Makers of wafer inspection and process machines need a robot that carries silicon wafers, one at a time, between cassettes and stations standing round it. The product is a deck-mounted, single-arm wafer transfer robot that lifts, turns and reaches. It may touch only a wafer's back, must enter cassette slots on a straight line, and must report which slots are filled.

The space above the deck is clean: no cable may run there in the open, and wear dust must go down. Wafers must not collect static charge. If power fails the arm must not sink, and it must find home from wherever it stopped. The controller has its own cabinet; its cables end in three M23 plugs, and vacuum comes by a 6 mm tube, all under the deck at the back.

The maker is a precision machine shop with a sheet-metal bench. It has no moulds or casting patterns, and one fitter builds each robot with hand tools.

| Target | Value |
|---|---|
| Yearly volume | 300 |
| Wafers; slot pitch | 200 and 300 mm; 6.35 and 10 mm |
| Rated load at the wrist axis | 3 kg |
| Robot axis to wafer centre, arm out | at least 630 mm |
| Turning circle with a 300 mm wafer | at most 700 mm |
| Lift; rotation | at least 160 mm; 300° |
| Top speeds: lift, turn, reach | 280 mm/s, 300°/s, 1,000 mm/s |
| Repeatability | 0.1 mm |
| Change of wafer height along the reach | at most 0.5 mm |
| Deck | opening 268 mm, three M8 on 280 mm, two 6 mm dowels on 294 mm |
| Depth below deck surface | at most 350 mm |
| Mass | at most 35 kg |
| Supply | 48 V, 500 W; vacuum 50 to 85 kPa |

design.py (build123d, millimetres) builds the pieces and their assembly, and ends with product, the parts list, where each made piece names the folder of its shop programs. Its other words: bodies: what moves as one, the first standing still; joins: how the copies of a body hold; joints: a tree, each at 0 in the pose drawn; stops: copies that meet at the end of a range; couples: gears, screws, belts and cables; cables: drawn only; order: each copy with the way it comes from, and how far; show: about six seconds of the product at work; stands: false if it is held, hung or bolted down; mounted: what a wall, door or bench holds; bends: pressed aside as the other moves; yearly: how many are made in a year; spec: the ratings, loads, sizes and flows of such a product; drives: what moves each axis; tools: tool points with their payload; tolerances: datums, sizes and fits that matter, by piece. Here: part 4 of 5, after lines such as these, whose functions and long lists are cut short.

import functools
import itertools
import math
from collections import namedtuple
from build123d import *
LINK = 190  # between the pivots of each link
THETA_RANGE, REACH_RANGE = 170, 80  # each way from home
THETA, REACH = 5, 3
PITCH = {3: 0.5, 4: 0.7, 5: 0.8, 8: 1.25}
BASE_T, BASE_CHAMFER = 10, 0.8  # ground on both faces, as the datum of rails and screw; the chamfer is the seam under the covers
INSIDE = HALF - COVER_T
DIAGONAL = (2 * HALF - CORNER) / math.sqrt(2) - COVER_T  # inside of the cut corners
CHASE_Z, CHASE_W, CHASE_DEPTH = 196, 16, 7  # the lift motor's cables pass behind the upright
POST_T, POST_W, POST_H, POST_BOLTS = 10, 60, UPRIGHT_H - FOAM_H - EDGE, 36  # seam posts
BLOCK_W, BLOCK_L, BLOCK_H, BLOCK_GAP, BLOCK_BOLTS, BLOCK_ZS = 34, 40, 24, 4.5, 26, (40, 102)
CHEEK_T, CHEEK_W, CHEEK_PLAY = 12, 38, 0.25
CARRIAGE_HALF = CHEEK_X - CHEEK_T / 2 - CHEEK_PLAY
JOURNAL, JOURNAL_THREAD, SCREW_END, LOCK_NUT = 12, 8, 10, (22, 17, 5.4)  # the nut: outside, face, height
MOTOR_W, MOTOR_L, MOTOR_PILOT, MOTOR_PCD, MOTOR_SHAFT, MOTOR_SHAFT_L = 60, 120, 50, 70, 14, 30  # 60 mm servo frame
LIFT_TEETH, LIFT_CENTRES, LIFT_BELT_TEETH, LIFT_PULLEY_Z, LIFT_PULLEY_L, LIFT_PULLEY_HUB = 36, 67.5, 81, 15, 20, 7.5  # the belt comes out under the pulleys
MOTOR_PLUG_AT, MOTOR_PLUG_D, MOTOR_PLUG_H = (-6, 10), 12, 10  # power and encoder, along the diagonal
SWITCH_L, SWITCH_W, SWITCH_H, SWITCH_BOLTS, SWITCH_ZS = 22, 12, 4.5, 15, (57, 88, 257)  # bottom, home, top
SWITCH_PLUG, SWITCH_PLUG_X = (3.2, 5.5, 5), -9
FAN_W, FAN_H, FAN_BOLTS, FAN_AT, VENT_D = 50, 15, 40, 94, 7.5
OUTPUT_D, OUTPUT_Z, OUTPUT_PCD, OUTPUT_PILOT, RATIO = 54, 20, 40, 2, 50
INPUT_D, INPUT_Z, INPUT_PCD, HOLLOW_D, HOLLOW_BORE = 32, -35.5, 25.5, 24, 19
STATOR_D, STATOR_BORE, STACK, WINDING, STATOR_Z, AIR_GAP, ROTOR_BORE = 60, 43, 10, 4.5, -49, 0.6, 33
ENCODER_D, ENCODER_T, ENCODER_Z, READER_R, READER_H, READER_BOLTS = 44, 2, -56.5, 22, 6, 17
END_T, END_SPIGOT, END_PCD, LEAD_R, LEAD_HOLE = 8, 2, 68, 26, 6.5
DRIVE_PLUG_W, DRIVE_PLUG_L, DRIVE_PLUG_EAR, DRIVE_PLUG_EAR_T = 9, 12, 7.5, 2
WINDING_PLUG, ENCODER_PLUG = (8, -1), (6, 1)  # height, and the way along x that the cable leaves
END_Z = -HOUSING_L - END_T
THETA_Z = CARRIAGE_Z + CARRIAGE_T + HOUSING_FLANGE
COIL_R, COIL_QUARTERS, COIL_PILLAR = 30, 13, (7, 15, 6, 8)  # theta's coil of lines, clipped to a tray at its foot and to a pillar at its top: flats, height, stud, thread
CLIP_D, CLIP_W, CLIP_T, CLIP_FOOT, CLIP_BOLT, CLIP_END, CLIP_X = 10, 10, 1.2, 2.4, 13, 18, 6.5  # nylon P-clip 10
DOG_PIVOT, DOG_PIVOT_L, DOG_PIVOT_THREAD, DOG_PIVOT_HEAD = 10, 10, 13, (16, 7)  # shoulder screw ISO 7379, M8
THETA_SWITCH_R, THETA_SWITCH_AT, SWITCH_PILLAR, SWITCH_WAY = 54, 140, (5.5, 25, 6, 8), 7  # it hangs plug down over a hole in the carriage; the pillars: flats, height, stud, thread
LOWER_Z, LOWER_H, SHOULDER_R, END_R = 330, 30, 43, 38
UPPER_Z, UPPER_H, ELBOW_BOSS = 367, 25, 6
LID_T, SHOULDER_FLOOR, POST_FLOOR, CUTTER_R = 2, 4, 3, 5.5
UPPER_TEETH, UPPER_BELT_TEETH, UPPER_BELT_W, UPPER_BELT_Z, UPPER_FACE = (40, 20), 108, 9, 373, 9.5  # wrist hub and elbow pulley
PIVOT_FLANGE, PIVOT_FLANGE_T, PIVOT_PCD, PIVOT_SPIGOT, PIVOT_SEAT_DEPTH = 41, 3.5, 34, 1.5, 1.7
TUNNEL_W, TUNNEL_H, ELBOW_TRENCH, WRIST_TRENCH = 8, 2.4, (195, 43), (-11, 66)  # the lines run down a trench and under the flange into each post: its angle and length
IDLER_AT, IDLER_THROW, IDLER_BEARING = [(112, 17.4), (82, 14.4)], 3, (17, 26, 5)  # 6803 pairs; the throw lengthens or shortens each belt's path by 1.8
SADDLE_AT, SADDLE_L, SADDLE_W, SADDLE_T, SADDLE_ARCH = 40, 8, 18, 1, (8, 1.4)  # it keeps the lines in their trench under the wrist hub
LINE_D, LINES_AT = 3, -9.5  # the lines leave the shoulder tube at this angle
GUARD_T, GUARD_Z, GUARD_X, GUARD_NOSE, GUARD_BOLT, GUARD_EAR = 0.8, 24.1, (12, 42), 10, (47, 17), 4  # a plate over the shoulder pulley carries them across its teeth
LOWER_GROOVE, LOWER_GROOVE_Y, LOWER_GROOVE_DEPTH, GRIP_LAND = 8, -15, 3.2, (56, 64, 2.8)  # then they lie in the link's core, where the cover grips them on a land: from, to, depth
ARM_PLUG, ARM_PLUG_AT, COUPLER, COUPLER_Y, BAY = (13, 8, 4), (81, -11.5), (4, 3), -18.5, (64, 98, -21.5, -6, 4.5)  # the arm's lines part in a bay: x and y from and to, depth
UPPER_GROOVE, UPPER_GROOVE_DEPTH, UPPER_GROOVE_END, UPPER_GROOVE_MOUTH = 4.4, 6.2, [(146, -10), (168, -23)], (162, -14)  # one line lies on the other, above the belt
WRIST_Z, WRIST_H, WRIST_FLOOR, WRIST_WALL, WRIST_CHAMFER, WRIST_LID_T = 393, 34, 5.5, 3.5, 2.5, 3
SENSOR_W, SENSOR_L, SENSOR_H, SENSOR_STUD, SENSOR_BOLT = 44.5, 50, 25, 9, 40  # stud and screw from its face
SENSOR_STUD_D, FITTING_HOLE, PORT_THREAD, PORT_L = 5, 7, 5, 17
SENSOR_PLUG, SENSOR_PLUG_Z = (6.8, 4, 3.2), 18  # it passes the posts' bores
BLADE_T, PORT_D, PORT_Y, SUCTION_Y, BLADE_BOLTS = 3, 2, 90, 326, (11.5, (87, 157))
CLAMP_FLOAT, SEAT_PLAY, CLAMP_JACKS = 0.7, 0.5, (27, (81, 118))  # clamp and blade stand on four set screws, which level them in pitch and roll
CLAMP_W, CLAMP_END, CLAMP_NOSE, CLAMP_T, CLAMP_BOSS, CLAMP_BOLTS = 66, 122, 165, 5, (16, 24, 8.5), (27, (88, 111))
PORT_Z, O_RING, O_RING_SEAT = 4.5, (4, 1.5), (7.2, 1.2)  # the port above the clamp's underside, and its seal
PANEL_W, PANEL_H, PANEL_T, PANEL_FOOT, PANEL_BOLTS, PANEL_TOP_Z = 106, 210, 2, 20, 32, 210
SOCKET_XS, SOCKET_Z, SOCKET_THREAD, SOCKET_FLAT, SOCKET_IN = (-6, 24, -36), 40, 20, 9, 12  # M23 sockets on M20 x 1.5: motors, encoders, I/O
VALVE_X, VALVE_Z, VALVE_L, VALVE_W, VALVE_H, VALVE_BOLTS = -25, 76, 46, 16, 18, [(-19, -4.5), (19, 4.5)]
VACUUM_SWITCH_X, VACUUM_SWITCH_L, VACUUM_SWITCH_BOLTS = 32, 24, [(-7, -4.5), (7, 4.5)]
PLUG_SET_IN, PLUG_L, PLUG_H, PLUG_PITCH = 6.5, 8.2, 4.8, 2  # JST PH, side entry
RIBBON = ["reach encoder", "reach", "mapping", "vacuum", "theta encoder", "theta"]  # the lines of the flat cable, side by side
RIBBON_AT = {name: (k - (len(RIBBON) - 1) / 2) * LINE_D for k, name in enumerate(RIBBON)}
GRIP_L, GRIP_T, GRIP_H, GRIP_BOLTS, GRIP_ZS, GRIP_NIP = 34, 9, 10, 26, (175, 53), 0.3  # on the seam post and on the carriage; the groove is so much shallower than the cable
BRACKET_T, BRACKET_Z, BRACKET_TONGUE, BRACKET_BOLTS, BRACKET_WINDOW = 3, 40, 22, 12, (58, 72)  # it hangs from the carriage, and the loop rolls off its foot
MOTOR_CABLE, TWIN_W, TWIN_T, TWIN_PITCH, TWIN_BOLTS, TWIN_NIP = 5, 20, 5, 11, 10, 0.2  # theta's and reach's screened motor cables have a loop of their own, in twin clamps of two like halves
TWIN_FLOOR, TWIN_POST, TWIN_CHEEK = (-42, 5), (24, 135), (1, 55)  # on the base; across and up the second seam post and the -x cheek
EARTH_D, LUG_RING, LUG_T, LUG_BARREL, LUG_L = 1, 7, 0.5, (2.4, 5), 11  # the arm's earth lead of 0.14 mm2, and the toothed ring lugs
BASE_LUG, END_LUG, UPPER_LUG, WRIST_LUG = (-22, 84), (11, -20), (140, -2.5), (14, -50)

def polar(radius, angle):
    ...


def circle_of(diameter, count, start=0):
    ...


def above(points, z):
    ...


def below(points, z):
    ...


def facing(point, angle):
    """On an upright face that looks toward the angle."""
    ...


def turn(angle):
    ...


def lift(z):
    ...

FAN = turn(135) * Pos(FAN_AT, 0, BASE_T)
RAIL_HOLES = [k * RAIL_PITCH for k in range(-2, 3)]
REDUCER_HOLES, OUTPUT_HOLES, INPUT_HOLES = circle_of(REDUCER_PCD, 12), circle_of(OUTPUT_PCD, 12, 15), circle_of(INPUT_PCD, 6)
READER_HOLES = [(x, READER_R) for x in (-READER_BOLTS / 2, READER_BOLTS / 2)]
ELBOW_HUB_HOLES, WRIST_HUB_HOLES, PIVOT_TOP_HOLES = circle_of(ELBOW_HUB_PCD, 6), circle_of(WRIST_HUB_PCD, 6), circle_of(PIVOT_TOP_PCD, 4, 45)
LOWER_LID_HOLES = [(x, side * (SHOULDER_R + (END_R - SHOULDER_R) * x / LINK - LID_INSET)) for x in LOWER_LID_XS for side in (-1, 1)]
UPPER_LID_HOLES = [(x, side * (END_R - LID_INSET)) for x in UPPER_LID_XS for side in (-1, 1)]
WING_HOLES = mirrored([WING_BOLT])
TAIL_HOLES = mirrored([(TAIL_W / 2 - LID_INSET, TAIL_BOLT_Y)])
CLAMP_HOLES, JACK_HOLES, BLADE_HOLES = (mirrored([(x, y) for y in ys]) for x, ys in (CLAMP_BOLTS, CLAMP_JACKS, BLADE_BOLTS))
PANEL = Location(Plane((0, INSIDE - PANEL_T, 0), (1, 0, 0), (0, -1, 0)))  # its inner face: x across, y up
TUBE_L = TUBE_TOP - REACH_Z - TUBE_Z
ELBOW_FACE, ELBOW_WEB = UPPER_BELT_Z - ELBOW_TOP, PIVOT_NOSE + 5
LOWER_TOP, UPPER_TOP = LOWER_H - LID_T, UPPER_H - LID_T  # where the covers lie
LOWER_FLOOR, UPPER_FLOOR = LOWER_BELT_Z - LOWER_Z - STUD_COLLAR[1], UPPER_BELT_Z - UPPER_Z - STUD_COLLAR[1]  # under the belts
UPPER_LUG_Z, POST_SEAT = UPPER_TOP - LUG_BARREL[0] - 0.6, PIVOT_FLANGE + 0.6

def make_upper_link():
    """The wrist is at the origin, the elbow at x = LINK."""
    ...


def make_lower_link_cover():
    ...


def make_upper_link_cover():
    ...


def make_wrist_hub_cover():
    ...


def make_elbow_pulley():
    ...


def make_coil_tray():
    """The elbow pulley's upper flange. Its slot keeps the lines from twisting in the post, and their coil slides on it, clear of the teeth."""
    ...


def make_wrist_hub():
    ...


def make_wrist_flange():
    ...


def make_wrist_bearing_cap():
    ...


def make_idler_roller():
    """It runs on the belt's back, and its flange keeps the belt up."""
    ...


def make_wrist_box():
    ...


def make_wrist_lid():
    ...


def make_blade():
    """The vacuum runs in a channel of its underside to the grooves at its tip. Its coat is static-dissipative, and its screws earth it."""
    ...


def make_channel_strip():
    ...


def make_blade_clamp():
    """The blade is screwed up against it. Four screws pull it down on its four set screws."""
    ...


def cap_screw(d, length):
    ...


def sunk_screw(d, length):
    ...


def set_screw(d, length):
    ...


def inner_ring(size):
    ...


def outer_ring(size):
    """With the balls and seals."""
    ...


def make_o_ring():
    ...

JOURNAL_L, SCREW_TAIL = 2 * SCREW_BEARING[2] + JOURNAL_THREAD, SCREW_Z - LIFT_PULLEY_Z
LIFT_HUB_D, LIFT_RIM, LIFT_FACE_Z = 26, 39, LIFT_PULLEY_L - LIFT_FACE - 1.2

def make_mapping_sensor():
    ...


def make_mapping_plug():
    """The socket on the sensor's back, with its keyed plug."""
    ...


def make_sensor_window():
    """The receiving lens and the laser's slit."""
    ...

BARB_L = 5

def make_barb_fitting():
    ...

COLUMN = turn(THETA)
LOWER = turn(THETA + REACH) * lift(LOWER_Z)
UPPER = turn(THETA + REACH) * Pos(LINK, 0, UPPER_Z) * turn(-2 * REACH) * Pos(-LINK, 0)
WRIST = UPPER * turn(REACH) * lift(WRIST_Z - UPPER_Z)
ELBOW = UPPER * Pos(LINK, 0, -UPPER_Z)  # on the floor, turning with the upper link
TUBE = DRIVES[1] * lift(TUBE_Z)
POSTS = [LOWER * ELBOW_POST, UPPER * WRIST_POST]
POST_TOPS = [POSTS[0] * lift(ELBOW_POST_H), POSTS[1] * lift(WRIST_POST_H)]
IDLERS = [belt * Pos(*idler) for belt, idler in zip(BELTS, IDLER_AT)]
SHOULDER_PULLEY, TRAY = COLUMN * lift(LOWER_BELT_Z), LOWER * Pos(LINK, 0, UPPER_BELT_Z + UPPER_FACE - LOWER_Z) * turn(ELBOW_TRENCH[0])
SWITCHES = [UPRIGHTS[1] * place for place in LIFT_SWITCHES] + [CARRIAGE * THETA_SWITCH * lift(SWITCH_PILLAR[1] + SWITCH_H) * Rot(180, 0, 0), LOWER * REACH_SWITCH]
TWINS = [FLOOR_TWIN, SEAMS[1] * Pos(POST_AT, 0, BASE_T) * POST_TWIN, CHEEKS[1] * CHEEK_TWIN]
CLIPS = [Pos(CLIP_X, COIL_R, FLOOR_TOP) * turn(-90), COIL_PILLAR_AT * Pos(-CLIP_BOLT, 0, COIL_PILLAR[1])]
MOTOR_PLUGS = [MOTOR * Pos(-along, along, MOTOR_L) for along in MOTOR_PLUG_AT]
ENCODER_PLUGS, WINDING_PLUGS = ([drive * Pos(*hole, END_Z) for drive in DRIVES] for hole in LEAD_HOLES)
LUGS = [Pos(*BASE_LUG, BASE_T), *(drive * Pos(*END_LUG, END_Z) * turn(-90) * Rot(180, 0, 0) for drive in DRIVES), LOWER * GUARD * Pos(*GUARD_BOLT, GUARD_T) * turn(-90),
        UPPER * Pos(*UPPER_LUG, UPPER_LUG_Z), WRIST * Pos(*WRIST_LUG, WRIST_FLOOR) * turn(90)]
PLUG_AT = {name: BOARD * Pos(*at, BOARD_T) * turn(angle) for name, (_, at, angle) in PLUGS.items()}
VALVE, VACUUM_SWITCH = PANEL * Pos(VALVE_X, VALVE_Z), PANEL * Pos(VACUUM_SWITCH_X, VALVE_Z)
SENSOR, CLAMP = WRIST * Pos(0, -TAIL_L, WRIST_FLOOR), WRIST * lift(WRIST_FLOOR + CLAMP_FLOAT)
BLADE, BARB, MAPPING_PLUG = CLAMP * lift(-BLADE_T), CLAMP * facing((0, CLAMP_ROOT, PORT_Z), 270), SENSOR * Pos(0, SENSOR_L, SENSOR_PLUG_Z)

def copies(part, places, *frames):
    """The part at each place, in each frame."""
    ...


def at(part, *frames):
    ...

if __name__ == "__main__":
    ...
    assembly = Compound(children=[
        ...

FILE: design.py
        *copies(inner_ring(IDLER_BEARING), [lift(0), lift(IDLER_BEARING[2])], *IDLERS),  # Idler inner ring
        *copies(outer_ring(IDLER_BEARING), [lift(0), lift(IDLER_BEARING[2])], *IDLERS),  # Idler outer ring
        *at(make_idler_roller(), *IDLERS),  # Idler roller
        LOWER * lift(LOWER_TOP) * make_lower_link_cover(),  # Lower link cover-1
        *copies(sunk_screw(3, 8), above(LOWER_LID_HOLES, LOWER_H), LOWER),  # Link cover screw
        UPPER * make_upper_link(),  # Upper link-1
        *copies(cap_screw(3, 10), above(ELBOW_HUB_HOLES, UPPER_Z + UPPER_FLOOR), ELBOW),  # Elbow hub screw
        POST_TOPS[0] * make_elbow_pulley(),  # Elbow pulley-1
        TRAY * make_coil_tray(),  # Coil tray-1
        *copies(cap_screw(3, 10), above(PIVOT_TOP_HOLES, ELBOW_WEB), *POST_TOPS),  # Post top screw
        WRIST * lift(UPPER_BELT_Z - WRIST_Z) * make_wrist_hub(),  # Wrist hub-1
        WRIST * lift(UPPER_BELT_Z - WRIST_Z) * make_wrist_flange(),  # Wrist flange-1
        POST_TOPS[1] * make_wrist_bearing_cap(),  # Wrist bearing cap-1
        UPPER * lift(UPPER_TOP) * make_upper_link_cover(),  # Upper link cover-1
        UPPER * lift(UPPER_TOP) * make_wrist_hub_cover(),  # Wrist hub cover-1
        *copies(sunk_screw(3, 8), above(UPPER_LID_HOLES, UPPER_H), UPPER),  # Link cover screw

        WRIST * make_wrist_box(),  # Wrist box-1
        *copies(cap_screw(3, 10), above(WRIST_HUB_HOLES, WRIST_FLOOR), WRIST),  # Wrist hub screw
        SENSOR * make_mapping_sensor(),  # Mapping sensor-1
        SENSOR * lift(SENSOR_H / 2) * make_sensor_window(),  # Sensor window-1
        MAPPING_PLUG * make_mapping_plug(),  # Mapping plug-1
        *copies(sunk_screw(3, 10), below([(0, SENSOR_BOLT)], -WRIST_FLOOR), SENSOR),  # Sensor screw
        SENSOR * facing((0, SENSOR_STUD - SENSOR_STUD_D / 2 + 0.02 - 6, -WRIST_FLOOR / 2), 270) * set_screw(3, 6),  # Sensor set screw-1
        BLADE * make_blade(),  # Blade-1
        BLADE * make_channel_strip(),  # Channel strip-1
        *copies(sunk_screw(3, 8), below(BLADE_HOLES, 0), BLADE),  # Blade screw
        CLAMP * make_blade_clamp(),  # Blade clamp-1
        CLAMP * Pos(0, PORT_Y, O_RING_SEAT[1] - O_RING[1] / 2) * make_o_ring(),  # Blade O-ring-1
        BARB * make_barb_fitting(),  # Barb fitting-1
        *copies(cap_screw(3, 10), above(CLAMP_HOLES, CLAMP_T), CLAMP),  # Blade clamp screw
        *copies(set_screw(3, 6), above(JACK_HOLES, 6 - CLAMP_FLOAT), CLAMP),  # Levelling screw
        WRIST * lift(WRIST_H - WRIST_LID_T) * make_wrist_lid(),  # Wrist lid-1
        *copies(sunk_screw(3, 10), above(WING_HOLES, WRIST_H), WRIST),  # Wrist lid screw
        *copies(sunk_screw(3, 10), above(TAIL_HOLES, WRIST_H), WRIST),  # Tail screw
    ])


# ---- Cables
def point(frame, x=0, y=0, z=0):
    return [round(v, 3) for v in (frame * Pos(x, y, z)).position]


def heading(frame, x=0, y=0, z=1):
    return [round(b - a, 6) for a, b in zip(frame.position, (frame * Pos(x, y, z)).position)]


def cable(d, finish, *corners):
    """A line through corners (body, point, radius); a radius of 0 makes the bend as wide as its legs allow."""
    points = [Vector(*p) for _, p, _ in corners]
    legs = [b - a for a, b in zip(points, points[1:])]
    through = [(corners[0][0], points[0], legs[0].normalized())]
    for (body, _, radius), corner, into, out in zip(corners[1:], points[1:], legs, legs[1:]):
        a, b = into.normalized(), out.normalized()
        back = (radius or LEAST_BEND * d) * math.tan(math.radians(a.get_angle(b)) / 2) if radius != 0 else min(into.length, out.length) / 2
        ends = [(body, corner - a * back, a), (body, corner + b * back, b)] if back > 0.5 else [(body, corner, (a + b).normalized())]
        through += [end for end in ends if (end[1] - through[-1][1]).length > 1]
    through = [end for end in through if (end[1] - points[-1]).length > 1] + [(corners[-1][0], points[-1], legs[-1].normalized())]
    return {"d": d, "finish": finish, "through": [[body, [round(v, 2) for v in p], [round(v, 3) for v in way]] for body, p, way in through]}


def on(body, frame, *points, radius=None):
    return [(body, point(frame, *p), radius) for p in points]


WORLD, SLANT, LEAST_BEND = Location(), turn(45), 3.2  # of a line at rest, in diameters
FLOOR_RUN, LAYER = BASE_T + 3, LINE_D + 0.1  # the lowest lines run just above the base
FIXED_LEG, MOVING_LEG = DIAGONAL - POST_T - LINE_D / 2, CARRIAGE_HALF + BRACKET_T + LINE_D / 2
LOOP_R, LOOP_Z, ARCH_Z = (FIXED_LEG - MOVING_LEG) / 2, 20, 205  # the lift's loop rolls at 8.4 times its thickness
INNER_LEG = MOVING_LEG - 2 * LEAST_BEND * LINE_D
BUNDLE = {"reach motor": (0, 2), **{name: (4 * math.cos(angle), 2 - 4 * math.sin(angle)) for name, angle in zip(RIBBON, (math.radians(22.5 + 45 * k) for k in range(4)))}}  # in the coil: outward, up
UNDER_DRIVE = {"reach encoder": 0, "reach": 1, "mapping": 2, "vacuum": 1}  # the layer in which each comes to the cable liner
COIL_Z, COIL_TOP = (clip.position.Z + way * (CLIP_D / 2 + CLIP_T) for clip, way in zip(CLIPS, (1, -1)))
TUBE_AT, OVER_GUARD = {"vacuum": -LAYER, "mapping": 0, "reach": LAYER}, LOWER * turn(LINES_AT)  # side by side out of the shoulder tube
RISE_X, SPIRAL_R = 2.2, (10, 30, 28)  # in the posts; a spiral's first radius, and its last at elbow and wrist
BESIDE, EARTH_RISE = LINE_D + EARTH_D / 2 - 0.05, -0.5  # the earth lead lies beside the two lines
STANDING_Z = 158  # the centre of the motor cables' loop, which rolls at over six times their thickness


def from_socket(k, x, z):
    return on("frame", PANEL, (SOCKET_XS[k] + x, SOCKET_Z + z, SOCKET_IN - PANEL_T))


def from_plug(name, out=14, x=0):
    return on("frame", PLUG_AT[name], (x, -PLUG_L, PLUG_H / 2), (x, -PLUG_L - out, PLUG_H / 2))


def riser(name, radial):
    """Where a line rises beside the loop, clear of the carriage."""
    return point(SLANT, radial, 22 - RIBBON_AT[name])[:2]


def rolling_loop(name, foot, z):
    """Up from z, over into the seam post's clamp, down through the hanging loop, up through the carriage's clamp and in through the bracket's window."""
    t, window = RIBBON_AT[name], BRACKET_WINDOW[1] - 4
    arch = ARCH_Z - t * LAYER / LINE_D
    return (on("frame", WORLD, (*foot, z), (*foot, arch)) + on("frame", SLANT, (FIXED_LEG, t, arch), (FIXED_LEG, t, GRIP_ZS[0] - GRIP_H / 2))
            + on("frame", SLANT, (FIXED_LEG, t, LOOP_Z), radius=LOOP_R) + on("carriage", SLANT, (MOVING_LEG, t, LOOP_Z), radius=LOOP_R)
            + on("carriage", SLANT, (MOVING_LEG, t, window), (INNER_LEG, t, window)))


def fed_from_socket(name, x, z):
    foot = riser(name, 91)
    return from_socket(1, x, z) + on("frame", WORLD, (SOCKET_XS[1] + x, foot[1], SOCKET_Z + z)) + rolling_loop(name, foot, SOCKET_Z + z)


def fed_from_plug(name, out, foot):
    lead = from_plug(name, out)
    return lead + rolling_loop(name, foot, lead[-1][1][2])


def standing_loop(side, x, z, level):
    """From the motor socket through the base's clamp, up through the seam post's, over, and down through the cheek's to a level under the theta drive."""
    floor, post, cheek = (point(twin, side * TWIN_PITCH / 2, 0, TWIN_T)[:2] for twin in TWINS)
    low, radius = BASE_T + TWIN_T, math.dist(post, cheek) / 2
    return (from_socket(0, x, z) + on("frame", WORLD, (SOCKET_XS[0] + x, 84, SOCKET_Z + z), (floor[0] + 23, 62 - 4 * side, low), (floor[0], floor[1] + TWIN_W, low), (floor[0], floor[1] - TWIN_W, low), (*post, low - 2))
            + on("frame", WORLD, (*post, STANDING_Z + radius), (*cheek, STANDING_Z + radius), radius=radius) + on("carriage", WORLD, (*cheek, TWIN_CHEEK[1] + TWIN_W / 2), (*cheek, level)))


def to_plug(body, plug, size, out):
    h, way = size
    return on(body, plug, (way * (DRIVE_PLUG_L + out), 0, -h / 2), (way * DRIVE_PLUG_L, 0, -h / 2))


def under_the_drive(name):
    (u, v), level = BUNDLE[name], FLOOR_RUN + UNDER_DRIVE[name] * LAYER
    return on("carriage", SLANT, (INNER_LEG, RIBBON_AT[name], level)) + on("carriage", WORLD, (-v, -u, level))


def round_the_coil(name):
    """Up the liner, out over the tray into the foot clip, and round to the top clip; theta's swing only opens and closes the turns."""
    u, v = BUNDLE[name]
    r, z, last = COIL_R + u, COIL_Z + v, COIL_QUARTERS - 1
    turns = [("carriage" if 2 * k < last else "column", point(WORLD, *polar(r * math.sqrt(2), 135 + (90 + THETA / last) * k), z + (COIL_TOP - COIL_Z) * k / last), r) for k in range(COIL_QUARTERS)]
    return on("carriage", WORLD, (-v, -u, z), radius=13 + v) + on("carriage", WORLD, (r, -u, z), (r, r, z), radius=r - COIL_R / 2) + turns


def past_the_clip(name):
    """Where a line of the bundle turns in, beyond the top clip."""
    u, v = BUNDLE[name]
    return -COIL_R - u, -COIL_R / 2 - CLIP_W - u, COIL_TOP + v


def to_reach_encoder():
    x, y, z = past_the_clip("reach encoder")
    return on("column", COLUMN, (x, y, z), (-y, y, z), radius=-y - CLIP_W) + on("column", COLUMN, (-y, 6, z)) + to_plug("column", ENCODER_PLUGS[1], ENCODER_PLUG, 12)


def into_the_arm(name):
    (u, v), (x, y, z), side = BUNDLE[name], past_the_clip(name), TUBE_AT[name]
    return (under_the_drive(name) + round_the_coil(name) + on("column", COLUMN, (x, y, z), (u, y, z), radius=COIL_R / 2 + u) + on("column", COLUMN, (u, -v, z), radius=CLIP_W - v)
            + on("column", TUBE, (u, -v, 5)) + on("column", TUBE * turn(35), (u, -v, TUBE_L / 2)) + on("lower link", OVER_GUARD, (-1.5, side, -5), (-1.5, side, UNDER_LOWER_COVER), (30, side, UNDER_LOWER_COVER)))


def to_the_bay(name, end, y):
    """Over the guard and the land, to the plug or the coupler."""
    return on("lower link", OVER_GUARD, (GRIP_LAND[1] + 1, TUBE_AT[name], LOWER_TOP - GRIP_LAND[2] / 2)) + on("lower link", LOWER, (ARM_PLUG_AT[0] - end - 3, y, IN_THE_BAY), (ARM_PLUG_AT[0] - end, y, IN_THE_BAY))


def to_the_elbow(y, rise, d):
    """Along the lower link's groove, down its trench, under the post's flange, and up the post's bore."""
    high, low, well = LOWER_TOP - LOWER_GROOVE_DEPTH + d / 2 + 0.05, d / 2 - PIVOT_SEAT_DEPTH + 0.05, ELBOW_TRENCH[1] - 6
    return (on("lower link", LOWER, (BAY[1] - 2, LOWER_GROOVE_Y + y, high), (LINK - ELBOW_TRENCH[1] - 12, LOWER_GROOVE_Y + y, high))
            + on("lower link", POSTS[0], (well, -y, high - POST_FLOOR), (well, -y, low), (-rise, -y, low), (-rise, -y, 16)))


def to_the_wrist(aside, high, well, y, rise, d):
    """Along the upper link's groove, down its trench, under the saddle and the post's flange, and up the post's bore."""
    low = d / 2 - PIVOT_SEAT_DEPTH + 0.05
    return on("upper link", POSTS[1], (WRIST_TRENCH[1] + 12, aside, high - POST_FLOOR), (well, (aside + y) / 2, high - POST_FLOOR), (SADDLE_AT + 9, y, low), (-rise, y, low), (-rise, y, 16))


def spiral(bodies, post, rise, y, z, least, last, eighths, hand=1):
    """Out of a post's bore and round it, flat, like a clock spring: the joint's swing bends the line, and does not twist it."""
    centre, corners = (least - RISE_X, y - hand * least), []
    for k in range(eighths):
        grown = k / (eighths - 1)
        x, across = polar((least + (last - least) * grown) / math.cos(math.pi / 8), hand * (67.5 - 45 * k))
        corners.append((centre[0] * (1 - grown ** 2) + x, centre[1] * (1 - grown ** 2) + across, z - post.position.Z))
    return on(bodies[0], post, (-rise, y, z - post.position.Z)) + on(bodies[0], post, *corners[:eighths // 2], radius=0) + on(bodies[1], post, *corners[eighths // 2:], radius=0)


def through_the_arm(end, y, side, layer):
    """From the bay through elbow and wrist; side is the line's place in the trenches, layer its place in the elbow's spiral."""
    half, high, (bend, mouth) = LINE_D / 2 * side, UPPER_TOP - LINE_D / 2 - 0.1 - (1 - layer) * (LINE_D + 0.05), UPPER_GROOVE_END
    return (on("lower link", LOWER, (ARM_PLUG_AT[0] + end, y, IN_THE_BAY), (ARM_PLUG_AT[0] + end + 3, y, IN_THE_BAY)) + to_the_elbow(half, RISE_X, LINE_D)
            + spiral(("lower link", "upper link"), POSTS[0], RISE_X, -half, UPPER_Z + high, *SPIRAL_R[:2], 17)
            + on("upper link", UPPER, (mouth[0] + 6, mouth[1] - 3.5, high), (*bend, high)) + to_the_wrist(0, high, WRIST_TRENCH[1] - 5 * layer, half, RISE_X, LINE_D))


def in_the_wrist(side, z):
    return spiral(("upper link", "wrist"), POSTS[1], RISE_X, LINE_D / 2 * side, WRIST_Z + z, SPIRAL_R[0], SPIRAL_R[2], 10, side)


def from_lug(body, k, aside=0):
    return on(body, LUGS[k], *[(LUG_L + out, aside, LUG_BARREL[0] / 2 + 0.1) for out in (0, 4)])


def earth_tail(body, k):
    """From the fourth way of a motor's plug to the lug beside it."""
    out = [(0, -DRIVE_PLUG_W / 2 - y, -LUG_BARREL[0] / 2 - 0.1) for y in (0, 4.5)]
    return on(body, WINDING_PLUGS[k], *out) + from_lug(body, k + 1, 0.5)[::-1]


def to_lift_motor(k, x, landing, riser_y, plug):
    """Down to the floor, under the loop, and behind the upright."""
    start, groove, z = from_socket(k, x, -3), INSIDE - CHASE_DEPTH / 2, CHASE_Z - 3 + 6 * k
    return (start + on("frame", WORLD, (SOCKET_XS[k] + x, 84, SOCKET_Z - 3), (*landing, FLOOR_RUN), (groove, riser_y, FLOOR_RUN), (groove, riser_y, z), (groove, -48, z), (*point(plug)[:2], z))
            + on("frame", plug, (0, 0, MOTOR_PLUG_H)))


def from_switch(body, k, out):
    top = SWITCH_H + SWITCH_PLUG[2]
    return on(body, SWITCHES[k], (SWITCH_PLUG_X, 0, top + out), (SWITCH_PLUG_X, 0, top))


UNDER_LOWER_COVER, IN_THE_BAY, COUPLER_END = LOWER_TOP - LINE_D / 2 - 0.05, LOWER_TOP - BAY[4] + COUPLER[0] / 2, COUPLER[1] / 2 + BARB_L
VACUUM_OUT, ON_GUARD, BETWEEN_LAYERS = VACUUM_SWITCH_L / 2 + BARB_L, GUARD_Z + GUARD_T + LUG_BARREL[0] / 2 + 0.1, UPPER_TOP - LAYER
POWER, SIGNAL, LEAD_WIRE, AIR, EARTH = "orange rubber", "green rubber", "grey rubber", "blue plastic", "yellow rubber"
CORES = [(-PLUG_PITCH / 2, "red rubber"), (PLUG_PITCH / 2, "black rubber")]

# Supply, from the controller in its own cabinet, whose two-channel stop circuit cuts the three drives and drops the brake:
#   48 V servo drives, 8 A rated and 20 A for a second, by the motor socket: lift servo (6 A, 18 A peak), theta and reach motors (4 A, 11 A peak each, on screened high-flex 4 x 0.5 mm2), a cable and a plug to each
#   24 V 0.3 A brake output, by the motor socket and the lift servo's cable
#   earth, by the motor socket's twelfth pin and its shell: a lug on the base; the fourth core of theta's and reach's motor cables to a lug on each drive; from reach's a high-flex lead to a lug in
#   each link and in the wrist; from there through the clamp's screws and the blade's screws to its dissipative coat
#   5 V 0.5 A and serial data, by the encoder socket: lift encoder, theta and reach readers, a cable and a plug to each
#   24 V 0.5 A, by the signal socket to the junction board, fused there: valve (switched by the board), fan, vacuum switch, mapping sensor (by the arm plug) and five
#   vacuum, -50 to -85 kPa: inlet with its orifice, valve, vacuum switch, rolling loop, column, tube coupler, elbow, wrist, blade clamp, blade
# Between the two cable clamps the six thin lines are one bonded, high-flex flat cable, 18 x 3.
cables = [
    cable(5, POWER, *to_lift_motor(0, 5, (12, 62), 39, MOTOR_PLUGS[0])),
    cable(4, SIGNAL, *to_lift_motor(1, 0, (30, 66), 45, MOTOR_PLUGS[1])),
    cable(MOTOR_CABLE, POWER, *standing_loop(1, -1, -3, THETA_Z + END_Z - WINDING_PLUG[0] / 2), *to_plug("carriage", WINDING_PLUGS[0], WINDING_PLUG, 24)),
    cable(LINE_D, SIGNAL, *fed_from_socket("theta encoder", -4, 4), *on("carriage", SLANT, (INNER_LEG, RIBBON_AT["theta encoder"], THETA_Z + END_Z - ENCODER_PLUG[0] / 2)),
          *to_plug("carriage", ENCODER_PLUGS[0], ENCODER_PLUG, 12)),
    cable(MOTOR_CABLE, POWER, *standing_loop(-1, -5, 3, 20), *on("carriage", WORLD, (-40, -CHEEK_W / 2 - TWIN_T, 20), (-BUNDLE["reach motor"][1], 0, FLOOR_RUN + LAYER)), *round_the_coil("reach motor"),
          *on("column", COLUMN, (-COIL_R, -21, past_the_clip("reach motor")[2])), *to_plug("column", WINDING_PLUGS[1], WINDING_PLUG, 16)),
    cable(LINE_D, SIGNAL, *fed_from_socket("reach encoder", 0, 4), *under_the_drive("reach encoder"), *round_the_coil("reach encoder"), *to_reach_encoder()),
    *[cable(LINE_D, colour, *on(body, plugs[k], (0, 0, END_T), (0, 0, end))) for k, body in enumerate(("carriage", "column"))
      for colour, plugs, end in ((POWER, WINDING_PLUGS, STATOR_Z - WINDING - END_Z), (SIGNAL, ENCODER_PLUGS, END_T + END_SPIGOT))],
    cable(1.4, EARTH, *from_socket(0, -6, -7), *on("frame", PANEL, (SOCKET_XS[0] - 6, SOCKET_Z - 7, 16)), *on("frame", LUGS[0], (LUG_L + 6, 0, 1.3)), *from_lug("frame", 0)[:1]),
    cable(EARTH_D, EARTH, *earth_tail("carriage", 0)), cable(EARTH_D, EARTH, *earth_tail("column", 1)),
    cable(EARTH_D, EARTH, *from_lug("column", 2, -0.5), *on("column", TUBE, (END_LUG[0], END_LUG[1] - LUG_L - 4, -6), (3, -2.5, -6), (3, -2.5, 5), (4, 0.5, TUBE_L / 2)),
          *on("lower link", OVER_GUARD, (2.5, 3.5, -5), (2.5, 3.5, 18), (7, 6.5, ON_GUARD), (30, 5.5, ON_GUARD)), *from_lug("lower link", 3, -0.5)[::-1]),
    cable(EARTH_D, EARTH, *from_lug("lower link", 3, 0.5), *on("lower link", OVER_GUARD, (GRIP_LAND[0] - 2, 2.3, ON_GUARD), (GRIP_LAND[1] + 2, 2.3, ON_GUARD)),
          *on("lower link", LOWER, (ARM_PLUG_AT[0] - 9, BAY[3] - 0.7, IN_THE_BAY), (ARM_PLUG_AT[0] + 8, BAY[3] - 0.7, IN_THE_BAY)), *to_the_elbow(BESIDE, EARTH_RISE, EARTH_D),
          *spiral(("lower link", "upper link"), POSTS[0], EARTH_RISE, -BESIDE, UPPER_Z + BETWEEN_LAYERS, 6.5, SPIRAL_R[1] - 2.6, 18), *on("upper link", UPPER, (LINK - SPIRAL_R[1], UPPER_LUG[1] + 0.5, BETWEEN_LAYERS + 1)),
          *from_lug("upper link", 4, 0.5)[::-1]),
    cable(EARTH_D, EARTH, *from_lug("upper link", 4, -0.5), *on("upper link", UPPER, (UPPER_LUG[0] + LUG_L + 4, -10, UPPER_LUG_Z + 1), (UPPER_LUG[0] + 3, -8.5, UPPER_LUG_Z + 0.6), (UPPER_LUG[0] - 10, -9.7, BETWEEN_LAYERS)),
          *to_the_wrist(1.5, BETWEEN_LAYERS, WRIST_TRENCH[1] - 8, BESIDE, EARTH_RISE, EARTH_D), *spiral(("upper link", "wrist"), POSTS[1], EARTH_RISE, BESIDE, WRIST_Z + 14.5, *SPIRAL_R[::2], 10),
          *on("wrist", WRIST, (SPIRAL_R[2] - 4, -12, 14.5), (WRIST_LUG[0], -26, WRIST_FLOOR + 1.3)), *from_lug("wrist", 5)[:1]),
    cable(5, LEAD_WIRE, *from_socket(2, 0, 0), *on("frame", PANEL, (SOCKET_XS[2], SOCKET_Z, 26), (SOCKET_XS[2] - 13, VALVE_Z + 6, 24), (SOCKET_XS[2] - 6, VALVE_Z + 22, 11)), *from_plug("io", 8)[::-1]),
    cable(LINE_D, AIR, *on("frame", VALVE, (VALVE_L / 2 + BARB_L, 0, VALVE_H / 2)), *on("frame", VACUUM_SWITCH, (-VACUUM_OUT, 0, VALVE_H / 2))),
    cable(LINE_D, AIR, *on("frame", VACUUM_SWITCH, (VACUUM_OUT, 0, VALVE_H / 2), (VACUUM_OUT + 9.6, 0, VALVE_H / 2)), *rolling_loop("vacuum", (58.6, 91), VALVE_Z + 14),
          *into_the_arm("vacuum"), *to_the_bay("vacuum", COUPLER_END, COUPLER_Y)),
    cable(LINE_D, AIR, *through_the_arm(COUPLER_END, COUPLER_Y, -1, 0), *in_the_wrist(-1, 18), *on("wrist", WRIST, (SPIRAL_R[2] + 2, 24, 16)), *on("wrist", BARB, (0, 0, 22), (0, 0, 5 + BARB_L))),
    cable(LINE_D, LEAD_WIRE, *fed_from_plug("mapping", 17, (55, 97)), *into_the_arm("mapping"), *to_the_bay("mapping", ARM_PLUG[0] / 2, ARM_PLUG_AT[1])),
    cable(LINE_D, LEAD_WIRE, *through_the_arm(ARM_PLUG[0] / 2, ARM_PLUG_AT[1], 1, 1), *in_the_wrist(1, WRIST_FLOOR + SENSOR_PLUG_Z),
          *on("wrist", WRIST, (SPIRAL_R[2] - 4, -16, WRIST_FLOOR + SENSOR_PLUG_Z)), *on("wrist", MAPPING_PLUG, (0, 30, 0), (0, SENSOR_PLUG[1], 0))),
    cable(LINE_D, LEAD_WIRE, *fed_from_plug("reach", 13.5, (51.5, 98.5)), *into_the_arm("reach"), *from_switch("lower link", 4, UNDER_LOWER_COVER - SHOULDER_FLOOR - SWITCH_H - SWITCH_PLUG[2])),
    cable(LINE_D, LEAD_WIRE, *fed_from_plug("theta", 10, (53, 83)), *on("carriage", SLANT, (INNER_LEG, RIBBON_AT["theta"], 46), (INNER_LEG, 46, 46)), *from_switch("carriage", 3, 70)),
    *[cable(LINE_D, LEAD_WIRE, *from_plug(name), *from_switch("frame", k, 12)) for k, name in enumerate(("bottom", "home", "top"))],
    *[cable(1.4, colour, *from_plug("fan", 14 - 2 * x, x), *on("frame", FAN, (FAN_W / 2 - 0.5, x - 12, FAN_H + 30), (FAN_W / 2 - 0.5, x - 12, FAN_H))) for x, colour in CORES],
    *[cable(1.4, colour, *from_plug("valve", 8, x), *on("frame", VALVE, (14 + x, VALVE_W / 2 + 8, VALVE_H / 2), (14 + x, VALVE_W / 2, VALVE_H / 2))) for x, colour in CORES],
    cable(LINE_D, LEAD_WIRE, *from_plug("vacuum", 8), *on("frame", VACUUM_SWITCH, (-8, VALVE_W / 2 + 8, VALVE_H / 2), (-8, VALVE_W / 2, VALVE_H / 2))),
]


# ---- The product
def each(name, last=1, first=1):
    return [f"{name}-{k}" for k in range(first, last + 1)]


def share(name, count, k):
    """The copies that belong to the k-th of several like units."""
    return each(name, count * (k + 1), count * k + 1)


def made(name, material, finish):
    return {name: {"folder": name.lower().replace(" ", "_"), "material": material, "finish": finish}}


def bought(name, sold_as, material, finish, grams, threads=(), **more):
    return {name: {"bought": sold_as, "material": material, "finish": finish, "grams": grams, **({"threads": list(threads)} if threads else {}), **more}}


def threads(places, d, depth, male=False, pitch=None):
    return [{"male": male, "d": d, "pitch": pitch or PITCH[d], "from": point(place), "to": point(place, 0, 0, -depth)} for place in places]


def put(names, way=(0, 0, 1), travel=60):
    return {"put": [names] if isinstance(names, str) else names, "from": list(way), "travel": travel}


def first(*names):
    return {"put": list(names)}


def group(name, *steps):
    return {"group": name, "steps": list(steps)}


ALUMINIUM, STAINLESS, SHEET = "aluminium 6061-T6", "stainless steel 303", "stainless steel 304"
SATIN, PEARL, BRUSHED, BRIGHT = "#c4c4c6 aluminium", "#dcdad4 aluminium", "#e2dfdb stainless steel", "stainless steel"
RAIL_NAME = "profile rail and two short carriages 15, tapped from below, 300 long, 5.35 kN each"
SCREW_NAME = "ball screw and nut 16 x 10, thread 252 long, 10.8 kN"
SERVO_NAME = "servo motor 60 mm, 48 V 200 W, 0.64 N m, 3000 rpm, face tapped 4 x M5 on 70, with 24 V brake 1.3 N m and absolute encoder 17 bit"
REDUCER_NAME = "strain wave reducer, hollow unit 17, 50 to 1, 16 N m, bore 19, output pilot 54"
FRAMELESS_NAME = "frameless torque motor 60 x 10, bore 33, 48 V, 0.5 N m"
SCREW_BEARING_NAME = "angular contact ball bearing 7001, 12 x 28 x 8, matched for a pair"
SENSOR_NAME, FAN_NAME = "wafer mapping sensor, reflective laser, 24 V 1 W", "fan 50 x 15, 24 V 2 W, 21 m3/h free, 45 Pa shut"
ELBOW_BEARING_NAME = "crossed roller bearing 30 x 55 x 10, split inner ring, preloaded, 8.36 kN"
WRIST_BEARING_NAME = "crossed roller bearing 20 x 36 x 8, split inner ring, preloaded, 3.1 kN"

STANDARD = {
    "ISO10642 M5x16": ["Tensioner screw"], "ISO10642 M4x20": ["Seam post screw"],
    "ISO10642 M3x10": ["Ring screw", "Sensor screw", "Wrist lid screw", "Tail screw"], "ISO10642 M3x8": ["Link cover screw", "Blade screw"], "ISO10642 M3x6": ["Elbow post screw", "Wrist post screw"],
    "ISO7380 M8x20": ["Upright screw"], "ISO7380 M5x20": ["Ball nut screw"], "ISO7380 M5x14": ["Lift motor screw"], "ISO7380 M5x12": ["Strap screw"], "ISO7380 M4x8": ["Cover screw"],
    "ISO7380 M3x6": ["Earth screw", "Guard screw"],
    "ISO4762 M8x20": ["Flange screw"], "ISO4762 M5x30": ["Pinch screw"], "ISO4762 M5x25": ["Tube clamp screw", "Theta stop screw"], "ISO4762 M5x20": ["Cheek screw"], "ISO4762 M5x16": ["Rail screw", "Drive plate screw"],
    "ISO4762 M4x20": ["Fan screw"], "ISO4762 M4x12": ["Block screw", "Bearing block screw"], "ISO4762 M4x10": ["Panel screw", "Foot clip screw"], "ISO4762 M4x8": ["Top clip screw"],
    "ISO4762 M3x30": ["Column cap screw"], "ISO4762 M3x25": ["Rotor screw"], "ISO4762 M3x16": ["Cable clamp screw", "Twin clamp screw", "Shoulder screw"],
    "ISO4762 M3x12": ["Loop clamp screw", "Reducer screw", "Theta drive screw", "Column screw"],
    "ISO4762 M3x10": ["Switch screw", "End plate screw", "Reader screw", "Turning plate screw", "Post top screw", "Elbow hub screw", "Wrist hub screw", "Blade clamp screw"],
    "ISO4762 M3x8": ["Flag screw", "Bracket screw", "Reach switch screw", "Shoulder pulley screw", "Valve screw", "Board screw"], "ISO4762 M3x6": ["Drive plug screw"],
    "ISO4026 M8x8": ["Base plug"], "ISO4026 M4x10": ["Liner set screw"], "ISO4026 M4x5": ["Pulley set screw"], "ISO4026 M3x6": ["Sensor set screw", "Levelling screw"],
    "ISO2338 6x14": ["Upright dowel", "Theta stop dowel"], "ISO2338 4x10": ["Clocking dowel"], "ISO2338 3x8": ["Arm dowel"],
    "ORING 4x1.5": ["Blade O-ring"],
    "BEARING 6803": ["Tube bearing inner ring", "Tube bearing outer ring", "Idler inner ring", "Idler outer ring"]}
FINISHES = {"Wrist lid screw": "blackened steel", "Blade clamp screw": "blackened steel", "Sensor set screw": "blackened steel", "Strap screw": "grey steel", "Cover screw": BRUSHED,
            **dict.fromkeys(("Link cover screw", "Ring screw", "Column cap screw"), "#c4c4c6 stainless steel"), **dict.fromkeys(("Tail screw", "Levelling screw", "Blade screw"), "#dcdad4 stainless steel")}
PULLEY_THREADS = [turn(angle) * facing((LIFT_HUB_D / 2, 0, LIFT_PULLEY_HUB / 2), 0) for angle in (0, 90)]
SOCKET_THREADS = threads([Location()], SOCKET_THREAD, SOCKET_IN, True, 1.5)

pieces = {
    **made("Base plate", "mild steel S235", "nickel"), **made("Flange", ALUMINIUM, SATIN), **made("Column ring", ALUMINIUM, SATIN), **made("Screw cap", "acetal (POM)", "#a4a4a6 plastic"),
    **made("Column seal", "PTFE", "white plastic"), **made("Upright", "mild steel S235", "nickel"), **made("Seam post", ALUMINIUM, SATIN),
    **made("Front cover", SHEET, BRUSHED), **made("Rear cover", SHEET, BRUSHED), **made("Cover strap", SHEET, BRIGHT), **made("Connector panel", SHEET, BRIGHT), **made("Junction board", "FR4", "green plastic"),
    **made("Lift drive plate", ALUMINIUM, SATIN), **made("Screw bearing block", ALUMINIUM, SATIN), **made("Carriage plate", ALUMINIUM, SATIN), **made("Carriage cheek", ALUMINIUM, SATIN),
    **made("Lift flag", SHEET, BRIGHT), **made("Cable clamp", "acetal (POM)", "black plastic"), **made("Theta stop", "aluminium 7075-T6", SATIN),
    **made("Drive housing", ALUMINIUM, SATIN), **made("Rotor hub", STAINLESS, BRIGHT), **made("Drive end plate", ALUMINIUM, SATIN), **made("Cable liner", ALUMINIUM, SATIN),
    **made("Shoulder tube", STAINLESS, BRIGHT), **made("Turning plate", STAINLESS, BRIGHT), **made("Column", SHEET, BRIGHT), **made("Column cap", ALUMINIUM, SATIN),
    **made("Shoulder hub", STAINLESS, BRIGHT), **made("Shoulder pulley", ALUMINIUM, SATIN), **made("Lower link", ALUMINIUM, SATIN), **made("Lower link cover", ALUMINIUM, SATIN),
    **made("Upper link", ALUMINIUM, SATIN), **made("Upper link cover", ALUMINIUM, SATIN), **made("Elbow post", STAINLESS, BRIGHT), **made("Wrist post", STAINLESS, BRIGHT),
    **made("Elbow hub", ALUMINIUM, SATIN), **made("Elbow pulley", ALUMINIUM, SATIN), **made("Wrist hub", ALUMINIUM, SATIN), **made("Wrist bearing cap", ALUMINIUM, SATIN),
    **made("Elbow bush", STAINLESS, BRIGHT), **made("Tensioner stud", STAINLESS, BRIGHT), **made("Wrist box", ALUMINIUM, PEARL), **made("Wrist lid", ALUMINIUM, PEARL),
    **made("Blade", "aluminium 7075-T6", SATIN), **made("Channel strip", "aluminium 5052-H32", SATIN), **made("Blade clamp", ALUMINIUM, "nickel"),
    **made("Tube clamp", ALUMINIUM, SATIN), **made("Idler roller", ALUMINIUM, SATIN), **made("Coil tray", "acetal (POM)", "white plastic"), **made("Wrist hub cover", ALUMINIUM, SATIN),
    **made("Loop bracket", SHEET, BRIGHT), **made("Stop dog", "alloy steel 42CrMo4", "nickel"), **made("Theta buffer", "rubber NBR", "black rubber"), **made("Reach buffer", "rubber NBR", "black rubber"),
    **made("Elbow flange", ALUMINIUM, SATIN), **made("Wrist flange", ALUMINIUM, SATIN), **made("Line guard", SHEET, BRIGHT), **made("Column tray", "acetal (POM)", "white plastic"),
    **made("Twin clamp", "acetal (POM)", "black plastic"),
    **{name: {"bought": standard, **({"finish": FINISHES[name]} if name in FINISHES else {})} for standard, names in STANDARD.items() for name in names},
    # Clinch parts for stainless sheet: they are harder than the panel
    "Clinch nut": {"bought": "CLINCH M4", "material": "hardened stainless steel A286", "finish": BRIGHT},
    "Board standoff": {"bought": "STANDOFF M3x8", "material": "hardened stainless steel 410", "finish": BRIGHT},
    **bought("Lift rail", RAIL_NAME, "bearing steel", "ground steel", 375, threads([facing((0, 0, z), 0) for z in RAIL_HOLES], 5, 7)),
    **bought("Rail block", RAIL_NAME, "bearing steel", "ground steel", 90, threads([facing((-BLOCK_H, y, 0), 180) for y in (-BLOCK_BOLTS / 2, BLOCK_BOLTS / 2)], 4, 6)),
    **bought("Ball screw", SCREW_NAME, "bearing steel", "bright steel", 410, threads([lift(JOURNAL_THREAD - JOURNAL_L)], JOURNAL, JOURNAL_THREAD, True, 1)),
    **bought("Ball nut", SCREW_NAME, "bearing steel", "grey steel", 241),
    **bought("Screw bearing inner ring", SCREW_BEARING_NAME, "bearing steel", "bright steel", 7), **bought("Screw bearing outer ring", SCREW_BEARING_NAME, "bearing steel", "bright steel", 16),
    **bought("Lock nut", "self-locking bearing nut M12 x 1, 22 x 5.4, four slots", "steel", "black steel", 9, threads([Location()], JOURNAL, LOCK_NUT[2], False, 1)),
    **bought("Theta stop pin", "hardened dowel pin 8 m6 x 20, steel, ISO 8734", "hardened steel, 60 HRC", "ground steel", 7.8),
    **bought("Reach stop pin", "hardened dowel pin 8 m6 x 26, steel, ISO 8734", "hardened steel, 60 HRC", "ground steel", 10.1),
    **bought("Dog pivot", "shoulder screw 10 x 10, M8, ISO 7379, 12.9", "alloy steel", "black steel", 21, threads([lift(-2.8)], 8, DOG_PIVOT_THREAD - 2.8, True)),
    **bought("Coil pillar", "hexagon standoff M4 x 15, male and female, 7 across flats", "steel", "zinc steel", 4.8,
             threads([Location()], 4, COIL_PILLAR[2], True) + threads([lift(COIL_PILLAR[1])], 4, COIL_PILLAR[3])),
    **bought("Coil clip", "nylon P-clip 10 mm, 10 wide, M4, black", "PA6", "black plastic", 0.85),
    **bought("Earth lug", "crimp ring terminal M3 with locking teeth, for 0.1 to 0.5 mm2", "copper", "tin", 0.4),
    **bought("Switch pillar", "hexagon standoff M3 x 25, male and female, 5.5 across flats", "steel", "zinc steel", 5,
             threads([Location()], 3, SWITCH_PILLAR[2], True) + threads([lift(SWITCH_PILLAR[1])], 3, SWITCH_PILLAR[3])),
    **bought("Elbow bearing inner ring", ELBOW_BEARING_NAME, "bearing steel", "bright steel", 62), **bought("Elbow bearing outer ring", ELBOW_BEARING_NAME, "bearing steel", "bright steel", 58),
    **bought("Wrist bearing inner ring", WRIST_BEARING_NAME, "bearing steel", "bright steel", 20), **bought("Wrist bearing outer ring", WRIST_BEARING_NAME, "bearing steel", "bright steel", 20),
    **bought("Lift motor plug", SERVO_NAME, "brass", "nickel", 6),
    **bought("Lift motor", SERVO_NAME, "aluminium", "black paint", 1270, threads(below(circle_of(MOTOR_PCD, 4), 0), 5, 8)), **bought("Lift motor shaft", SERVO_NAME, "steel", "bright steel", 130),
    **bought("Screw pulley", "timing pulley HTD 3M, 36 teeth, 9 mm belt, bore 10", "aluminium 6061", "aluminium", 36, threads(PULLEY_THREADS, 4, (LIFT_HUB_D - SCREW_END) / 2)),
    **bought("Motor pulley", "timing pulley HTD 3M, 36 teeth, 9 mm belt, bore 14", "aluminium 6061", "aluminium", 32, threads(PULLEY_THREADS, 4, (LIFT_HUB_D - MOTOR_SHAFT) / 2)),
    **bought("Lift belt", "timing belt HTD 3M, 3 mm pitch, 9 wide, endless, 243 long, 81 teeth", "rubber", "black rubber", 4.8, flexible=True),
    # The lower belt pulls 419 N at the reach drive's rated torque and 890 N at its peak: too much for glass cords
    **bought("Lower arm belt", "timing belt GT, high torque, 5 mm pitch, 15 wide, carbon cords, antistatic, endless, 570 long, 114 teeth", "polyurethane", "black rubber", 27, flexible=True),
    **bought("Upper arm belt", "timing belt GT, 5 mm pitch, 9 wide, glass cords, antistatic, endless, 540 long, 108 teeth", "rubber", "black rubber", 20, flexible=True),
    **bought("Lift buffer", "polyurethane buffer 10 x 6 with M4 stud", "TPU", "#d8a030 plastic", 1.6, threads([Location()], 4, 8, True)),
    **bought("Foam strip", "self-adhesive foam strip, closed-cell EPDM, 4 x 6, cut to length", "foam", "black rubber", 1.1),
    **bought("Motor plug", "panel socket with its latched plug, key A, 3 ways and earth, 15 A", "PA66", "black plastic", 2),
    **bought("Encoder plug", "panel socket with its latched plug, key B, 6 ways, 1 A", "PA66", "black plastic", 1.4),
    **bought("Arm plug", "in-line socket with its keyed plug, 1.25 mm pitch, 4 ways, 1 A, on an adhesive pad", "PA66", "white plastic", 0.4),
    **bought("Tube coupler", "barb coupler for 3 mm tube", "brass", "nickel", 0.5),
    **bought("Cable saddle", "self-adhesive cable saddle, nylon, arch 8 wide", "PA66", "white plastic", 0.25),
    **bought("Shoulder sleeve", "cable sleeve, PTFE tube 12 x 11, cut to length and flared", "PTFE", "white plastic", 5.6),
    **bought("Elbow sleeve", "cable sleeve, PTFE tube 9 x 8.4, cut to length and notched", "PTFE", "white plastic", 0.9), **bought("Wrist sleeve", "cable sleeve, PTFE tube 9 x 8.4, cut shorter and notched", "PTFE", "white plastic", 0.7),
    **bought("Reducer housing", REDUCER_NAME, "alloy steel", "grey steel", 680),
    **bought("Reducer output", REDUCER_NAME, "bearing steel", "bright steel", 200, threads(above(OUTPUT_HOLES, OUTPUT_Z), 3, 5)),
    **bought("Reducer input shaft", REDUCER_NAME, "alloy steel", "bright steel", 120, threads(below(INPUT_HOLES, INPUT_Z), 3, 5)),
    **bought("Motor stator", FRAMELESS_NAME, "laminated silicon steel", "copper", 140), **bought("Motor rotor", FRAMELESS_NAME, "steel ring with neodymium magnets", "nickel", 54),
    **bought("Encoder ring", "magnetic encoder ring 44, bore 19, absolute track", "steel", "black steel", 17),
    **bought("Encoder reader", "magnetic encoder reader, absolute 18 bit with turn counter, 5 V", "plastic", "green plastic", 5, threads(below(READER_HOLES, 0), 3, READER_H - 1)),
    **bought("Photoelectric switch", "photoelectric switch, convergent reflective, sees from 2.5 to 8 mm, 24 V 15 mA, NPN, with its keyed plug", "plastic", "black plastic", 4),
    **bought("Mapping sensor", SENSOR_NAME, "aluminium", "black paint", 90, threads(below([(0, SENSOR_BOLT)], 0), 3, 6)), **bought("Sensor window", SENSOR_NAME, "glass", "#7c7c7e plastic", 1),
    **bought("Mapping plug", SENSOR_NAME, "PA66", "white plastic", 0.2),
    **bought("Fan frame", FAN_NAME, "PBT", "black plastic", 18), **bought("Fan rotor", FAN_NAME, "PBT", "black plastic", 9),
    **bought("Motor socket", "circular socket M23, 12 pins, 8 A and 20 A for a second, key A", "brass", "nickel", 42, SOCKET_THREADS),
    **bought("Encoder socket", "circular socket M23, 12 pins, 8 A, key B", "brass", "nickel", 42, SOCKET_THREADS),
    **bought("Signal socket", "circular socket M23, 12 pins, 8 A, key C", "brass", "nickel", 42, SOCKET_THREADS),
    **bought("Socket nut", "panel nut M20 x 1.5, 24 across flats", "brass", "nickel", 5.3, threads([lift(3)], SOCKET_THREAD, 3, False, 1.5)),
    **bought("Vacuum valve", "solenoid valve 3/2 for vacuum, normally open, 24 V 1.5 W", "aluminium", "grey plastic", 40, threads(below([(0, 0)], 0), 5, 5) + threads(below(VALVE_BOLTS, 0), 3, 7)),
    **bought("Vacuum inlet", "push-in pneumatic fitting M5, 6 mm tube, straight, with fixed orifice 0.8", "brass", "nickel", 11, threads([Location()], 5, 4, True)),
    **bought("Vacuum switch", "vacuum switch, in line, adjustable 0 to -100 kPa, 24 V 20 mA, NPN", "plastic", "grey plastic", 12, threads(below(VACUUM_SWITCH_BOLTS, 0), 3, 7)),
    **bought("Barb fitting", "barb fitting M3 for 3 mm tube, sealed thread", "brass", "nickel", 0.7, threads([Location()], 3, 3, True)),
    **{key: value for name, ways in (("Signal plug", 12), ("Sensor plug", 4), ("Switch plug", 3), ("Power plug", 2))
       for key, value in bought(name, f"JST PH side entry header with its keyed plug, {ways} ways, 2 A", "PA66", "white plastic", 0.15 * ways).items()},
}


def earth(n):
    return [f"Earth lug-{n}", f"Earth screw-{n}"]


def drive_stator(k):
    return [f"{name}-{k + 1}" for name in ("Drive housing", "Reducer housing", "Motor stator", "Drive end plate", "Encoder reader", "Motor plug", "Encoder plug")] + [
        f"Clocking dowel-{k + 2}", *share("Reducer screw", 12, k), *share("End plate screw", 4, k), *share("Reader screw", 2, k), *share("Drive plug screw", 2, k), *earth(k + 2)]


def drive_rotor(k):
    return [f"{name}-{k + 1}" for name in ("Reducer input shaft", "Rotor hub", "Motor rotor", "Encoder ring")] + share("Rotor screw", 6, k)


def link_parts(k):
    return [f"{name}-{k + 1}" for name in ("Tensioner stud", "Tensioner screw")] + share("Idler inner ring", 2, k) + share("Post top screw", 4, k) + earth(k + 4)


LOWER_LID_SCREWS, UPPER_LID_SCREWS = each("Link cover screw", len(LOWER_LID_HOLES)), each("Link cover screw", len(LOWER_LID_HOLES + UPPER_LID_HOLES), len(LOWER_LID_HOLES) + 1)
bodies = {
    "frame": ["Base plate-1"],
    "lift motor": ["Lift motor shaft-1", "Motor pulley-1", *share("Pulley set screw", 2, 1)],
    "lift screw": ["Ball screw-1", "Lock nut-1", "Screw pulley-1", *share("Pulley set screw", 2, 0), *each("Screw bearing inner ring", 2)],
    "carriage": ["Carriage plate-1", *each("Carriage cheek", 2), *each("Cheek screw", 4), "Clocking dowel-1", *each("Rail block", 4), *each("Block screw", 8), *each("Lift buffer", 4), "Lift flag-1", *each("Flag screw", 2),
                 "Ball nut-1", *each("Ball nut screw", 4), "Loop bracket-1", *each("Bracket screw", 2), "Cable clamp-2", *each("Loop clamp screw", 2),
                 "Theta stop-1", *each("Theta stop screw", 4), *each("Theta stop dowel", 2), "Dog pivot-1", *each("Theta buffer", 2), *share("Twin clamp", 2, 2), *share("Twin clamp screw", 2, 2),
                 "Column tray-1", "Coil clip-1", "Foot clip screw-1",
                 "Photoelectric switch-4", *each("Switch pillar", 2), *share("Switch screw", 2, 3), *drive_stator(0), "Cable liner-1", "Liner set screw-1", *each("Theta drive screw", 8)],
    "stop dog": ["Stop dog-1"],
    "theta rotor": drive_rotor(0),
    "column": ["Column-1", "Turning plate-1", "Reducer output-1", *each("Turning plate screw", 12), *each("Column screw", 8), "Theta stop pin-1", *drive_stator(1),
               "Column cap-1", *each("Column cap screw", 8), "Shoulder tube-1", "Shoulder sleeve-1", "Tube clamp-1", *each("Tube clamp screw", 2), "Pinch screw-1", *each("Clocking dowel", 5, 4),
               "Tube bearing inner ring-1", "Shoulder pulley-1", *each("Shoulder pulley screw", 6), *each("Reach buffer", 2), "Coil pillar-1", "Coil clip-2", "Top clip screw-1"],
    "reach rotor": drive_rotor(1),
    "lower link": ["Lower link-1", "Reducer output-2", "Shoulder hub-1", "Tube bearing outer ring-1", *each("Shoulder screw", 12), "Reach stop pin-1", "Lower arm belt-1", *link_parts(0),
                   "Photoelectric switch-5", *each("Reach switch screw", 2), "Line guard-1", "Guard screw-1", "Arm plug-1", "Tube coupler-1", "Elbow post-1", "Elbow sleeve-1", *each("Elbow post screw", 5),
                   "Elbow bush-1", "Elbow bearing inner ring-1", "Arm dowel-2", "Elbow pulley-1", "Coil tray-1", "Lower link cover-1", *LOWER_LID_SCREWS],
    "lower idler": ["Idler roller-1", *share("Idler outer ring", 2, 0)],
    "upper link": ["Upper link-1", "Elbow hub-1", "Elbow flange-1", "Cable saddle-1", "Arm dowel-1", *each("Elbow hub screw", 6), "Elbow bearing outer ring-1", "Upper arm belt-1", *link_parts(1),
                   "Wrist post-1", "Wrist sleeve-1", *each("Wrist post screw", 5), "Wrist bearing inner ring-1", "Wrist bearing cap-1", "Upper link cover-1", "Wrist hub cover-1", *UPPER_LID_SCREWS],
    "upper idler": ["Idler roller-2", *share("Idler outer ring", 2, 1)],
    "wrist": ["Wrist box-1", "Wrist hub-1", "Wrist flange-1", "Arm dowel-3", *each("Wrist hub screw", 6), "Wrist bearing outer ring-1", "Mapping sensor-1", "Sensor window-1", "Mapping plug-1", "Sensor screw-1", "Sensor set screw-1",
              "Blade-1", "Channel strip-1", *each("Blade screw", 4), "Blade clamp-1", "Blade O-ring-1", "Barb fitting-1", *each("Blade clamp screw", 4), *each("Levelling screw", 4), *earth(6),
              "Wrist lid-1", *each("Wrist lid screw", 2), *each("Tail screw", 2)],
    "fan": ["Fan rotor-1"],
}
PLUG_COPIES = ["Signal plug-1", "Sensor plug-1", *each("Power plug", 2), *each("Switch plug", 6)]
# Screws and set screws in the drives, pulleys, hubs and tensioners go in with thread glue, which no join can name
joins = [
    *[[f"Screw cap-{k}", f"Flange screw-{k}", "press"] for k in range(1, 5)],  # on the knurl of each head, which is drawn smooth
    *[[f"Upright dowel-{k + 1}", f"Upright-{k % 2 + 1}", "press"] for k in range(4)],
    *[[insert, "Connector panel-1", "press"] for insert in each("Board standoff", 4) + each("Clinch nut", 2)],
    *[[plug, "Junction board-1", "solder"] for plug in PLUG_COPIES],
    *[pair for k in (1, 2) for pair in ([f"Motor stator-{k}", f"Drive housing-{k}", "glue"], [f"Motor rotor-{k}", f"Rotor hub-{k}", "glue"], [f"Foam strip-{k}", "Flange-1", "glue"],
                                        [f"Theta buffer-{k}", "Theta stop-1", "glue"], [f"Reach buffer-{k}", "Shoulder pulley-1", "glue"])],
    *[[f"Idler inner ring-{k + 1}", f"Tensioner stud-{k // 2 + 1}", "glue"] for k in range(4)],  # retaining compound
    *[[f"Idler outer ring-{k + 1}", f"Idler roller-{k // 2 + 1}", "press"] for k in range(4)],
    ["Tube clamp-1", "Shoulder tube-1", "clamp"], ["Cable saddle-1", "Upper link-1", "glue"], ["Arm plug-1", "Lower link-1", "glue"],
    ["Theta stop pin-1", "Turning plate-1", "press"], ["Reach stop pin-1", "Shoulder hub-1", "press"], ["Tube bearing outer ring-1", "Shoulder hub-1", "press"],
    *[[f"Clocking dowel-{k + 1}", holder, "press"] for k, holder in enumerate(("Carriage cheek-1", "Drive housing-1", "Drive housing-2", "Tube clamp-1", "Shoulder pulley-1"))],
    *[[f"Arm dowel-{k + 1}", holder, "press"] for k, holder in enumerate(("Elbow hub-1", "Elbow post-1", "Wrist hub-1"))], ["Coil tray-1", "Elbow pulley-1", "press"],
    ["Shoulder sleeve-1", "Shoulder tube-1", "press"], ["Elbow sleeve-1", "Elbow post-1", "press"], ["Wrist sleeve-1", "Wrist post-1", "press"],
    ["Elbow flange-1", "Elbow hub-1", "press"], ["Wrist flange-1", "Wrist hub-1", "press"], ["Column tray-1", "Cable liner-1", "press"],
    *[[pin, "Theta stop-1", "press"] for pin in each("Theta stop dowel", 2)], ["Channel strip-1", "Blade-1", "glue"],
]


def hinge(name, on_body, moves, where, **more):
    return {"name": name, "type": "hinge", "on": on_body, "moves": moves, "at": point(where), "axis": [0, 0, 1], **more}


REACH_SPAN = [-REACH_RANGE - REACH, REACH_RANGE - REACH]
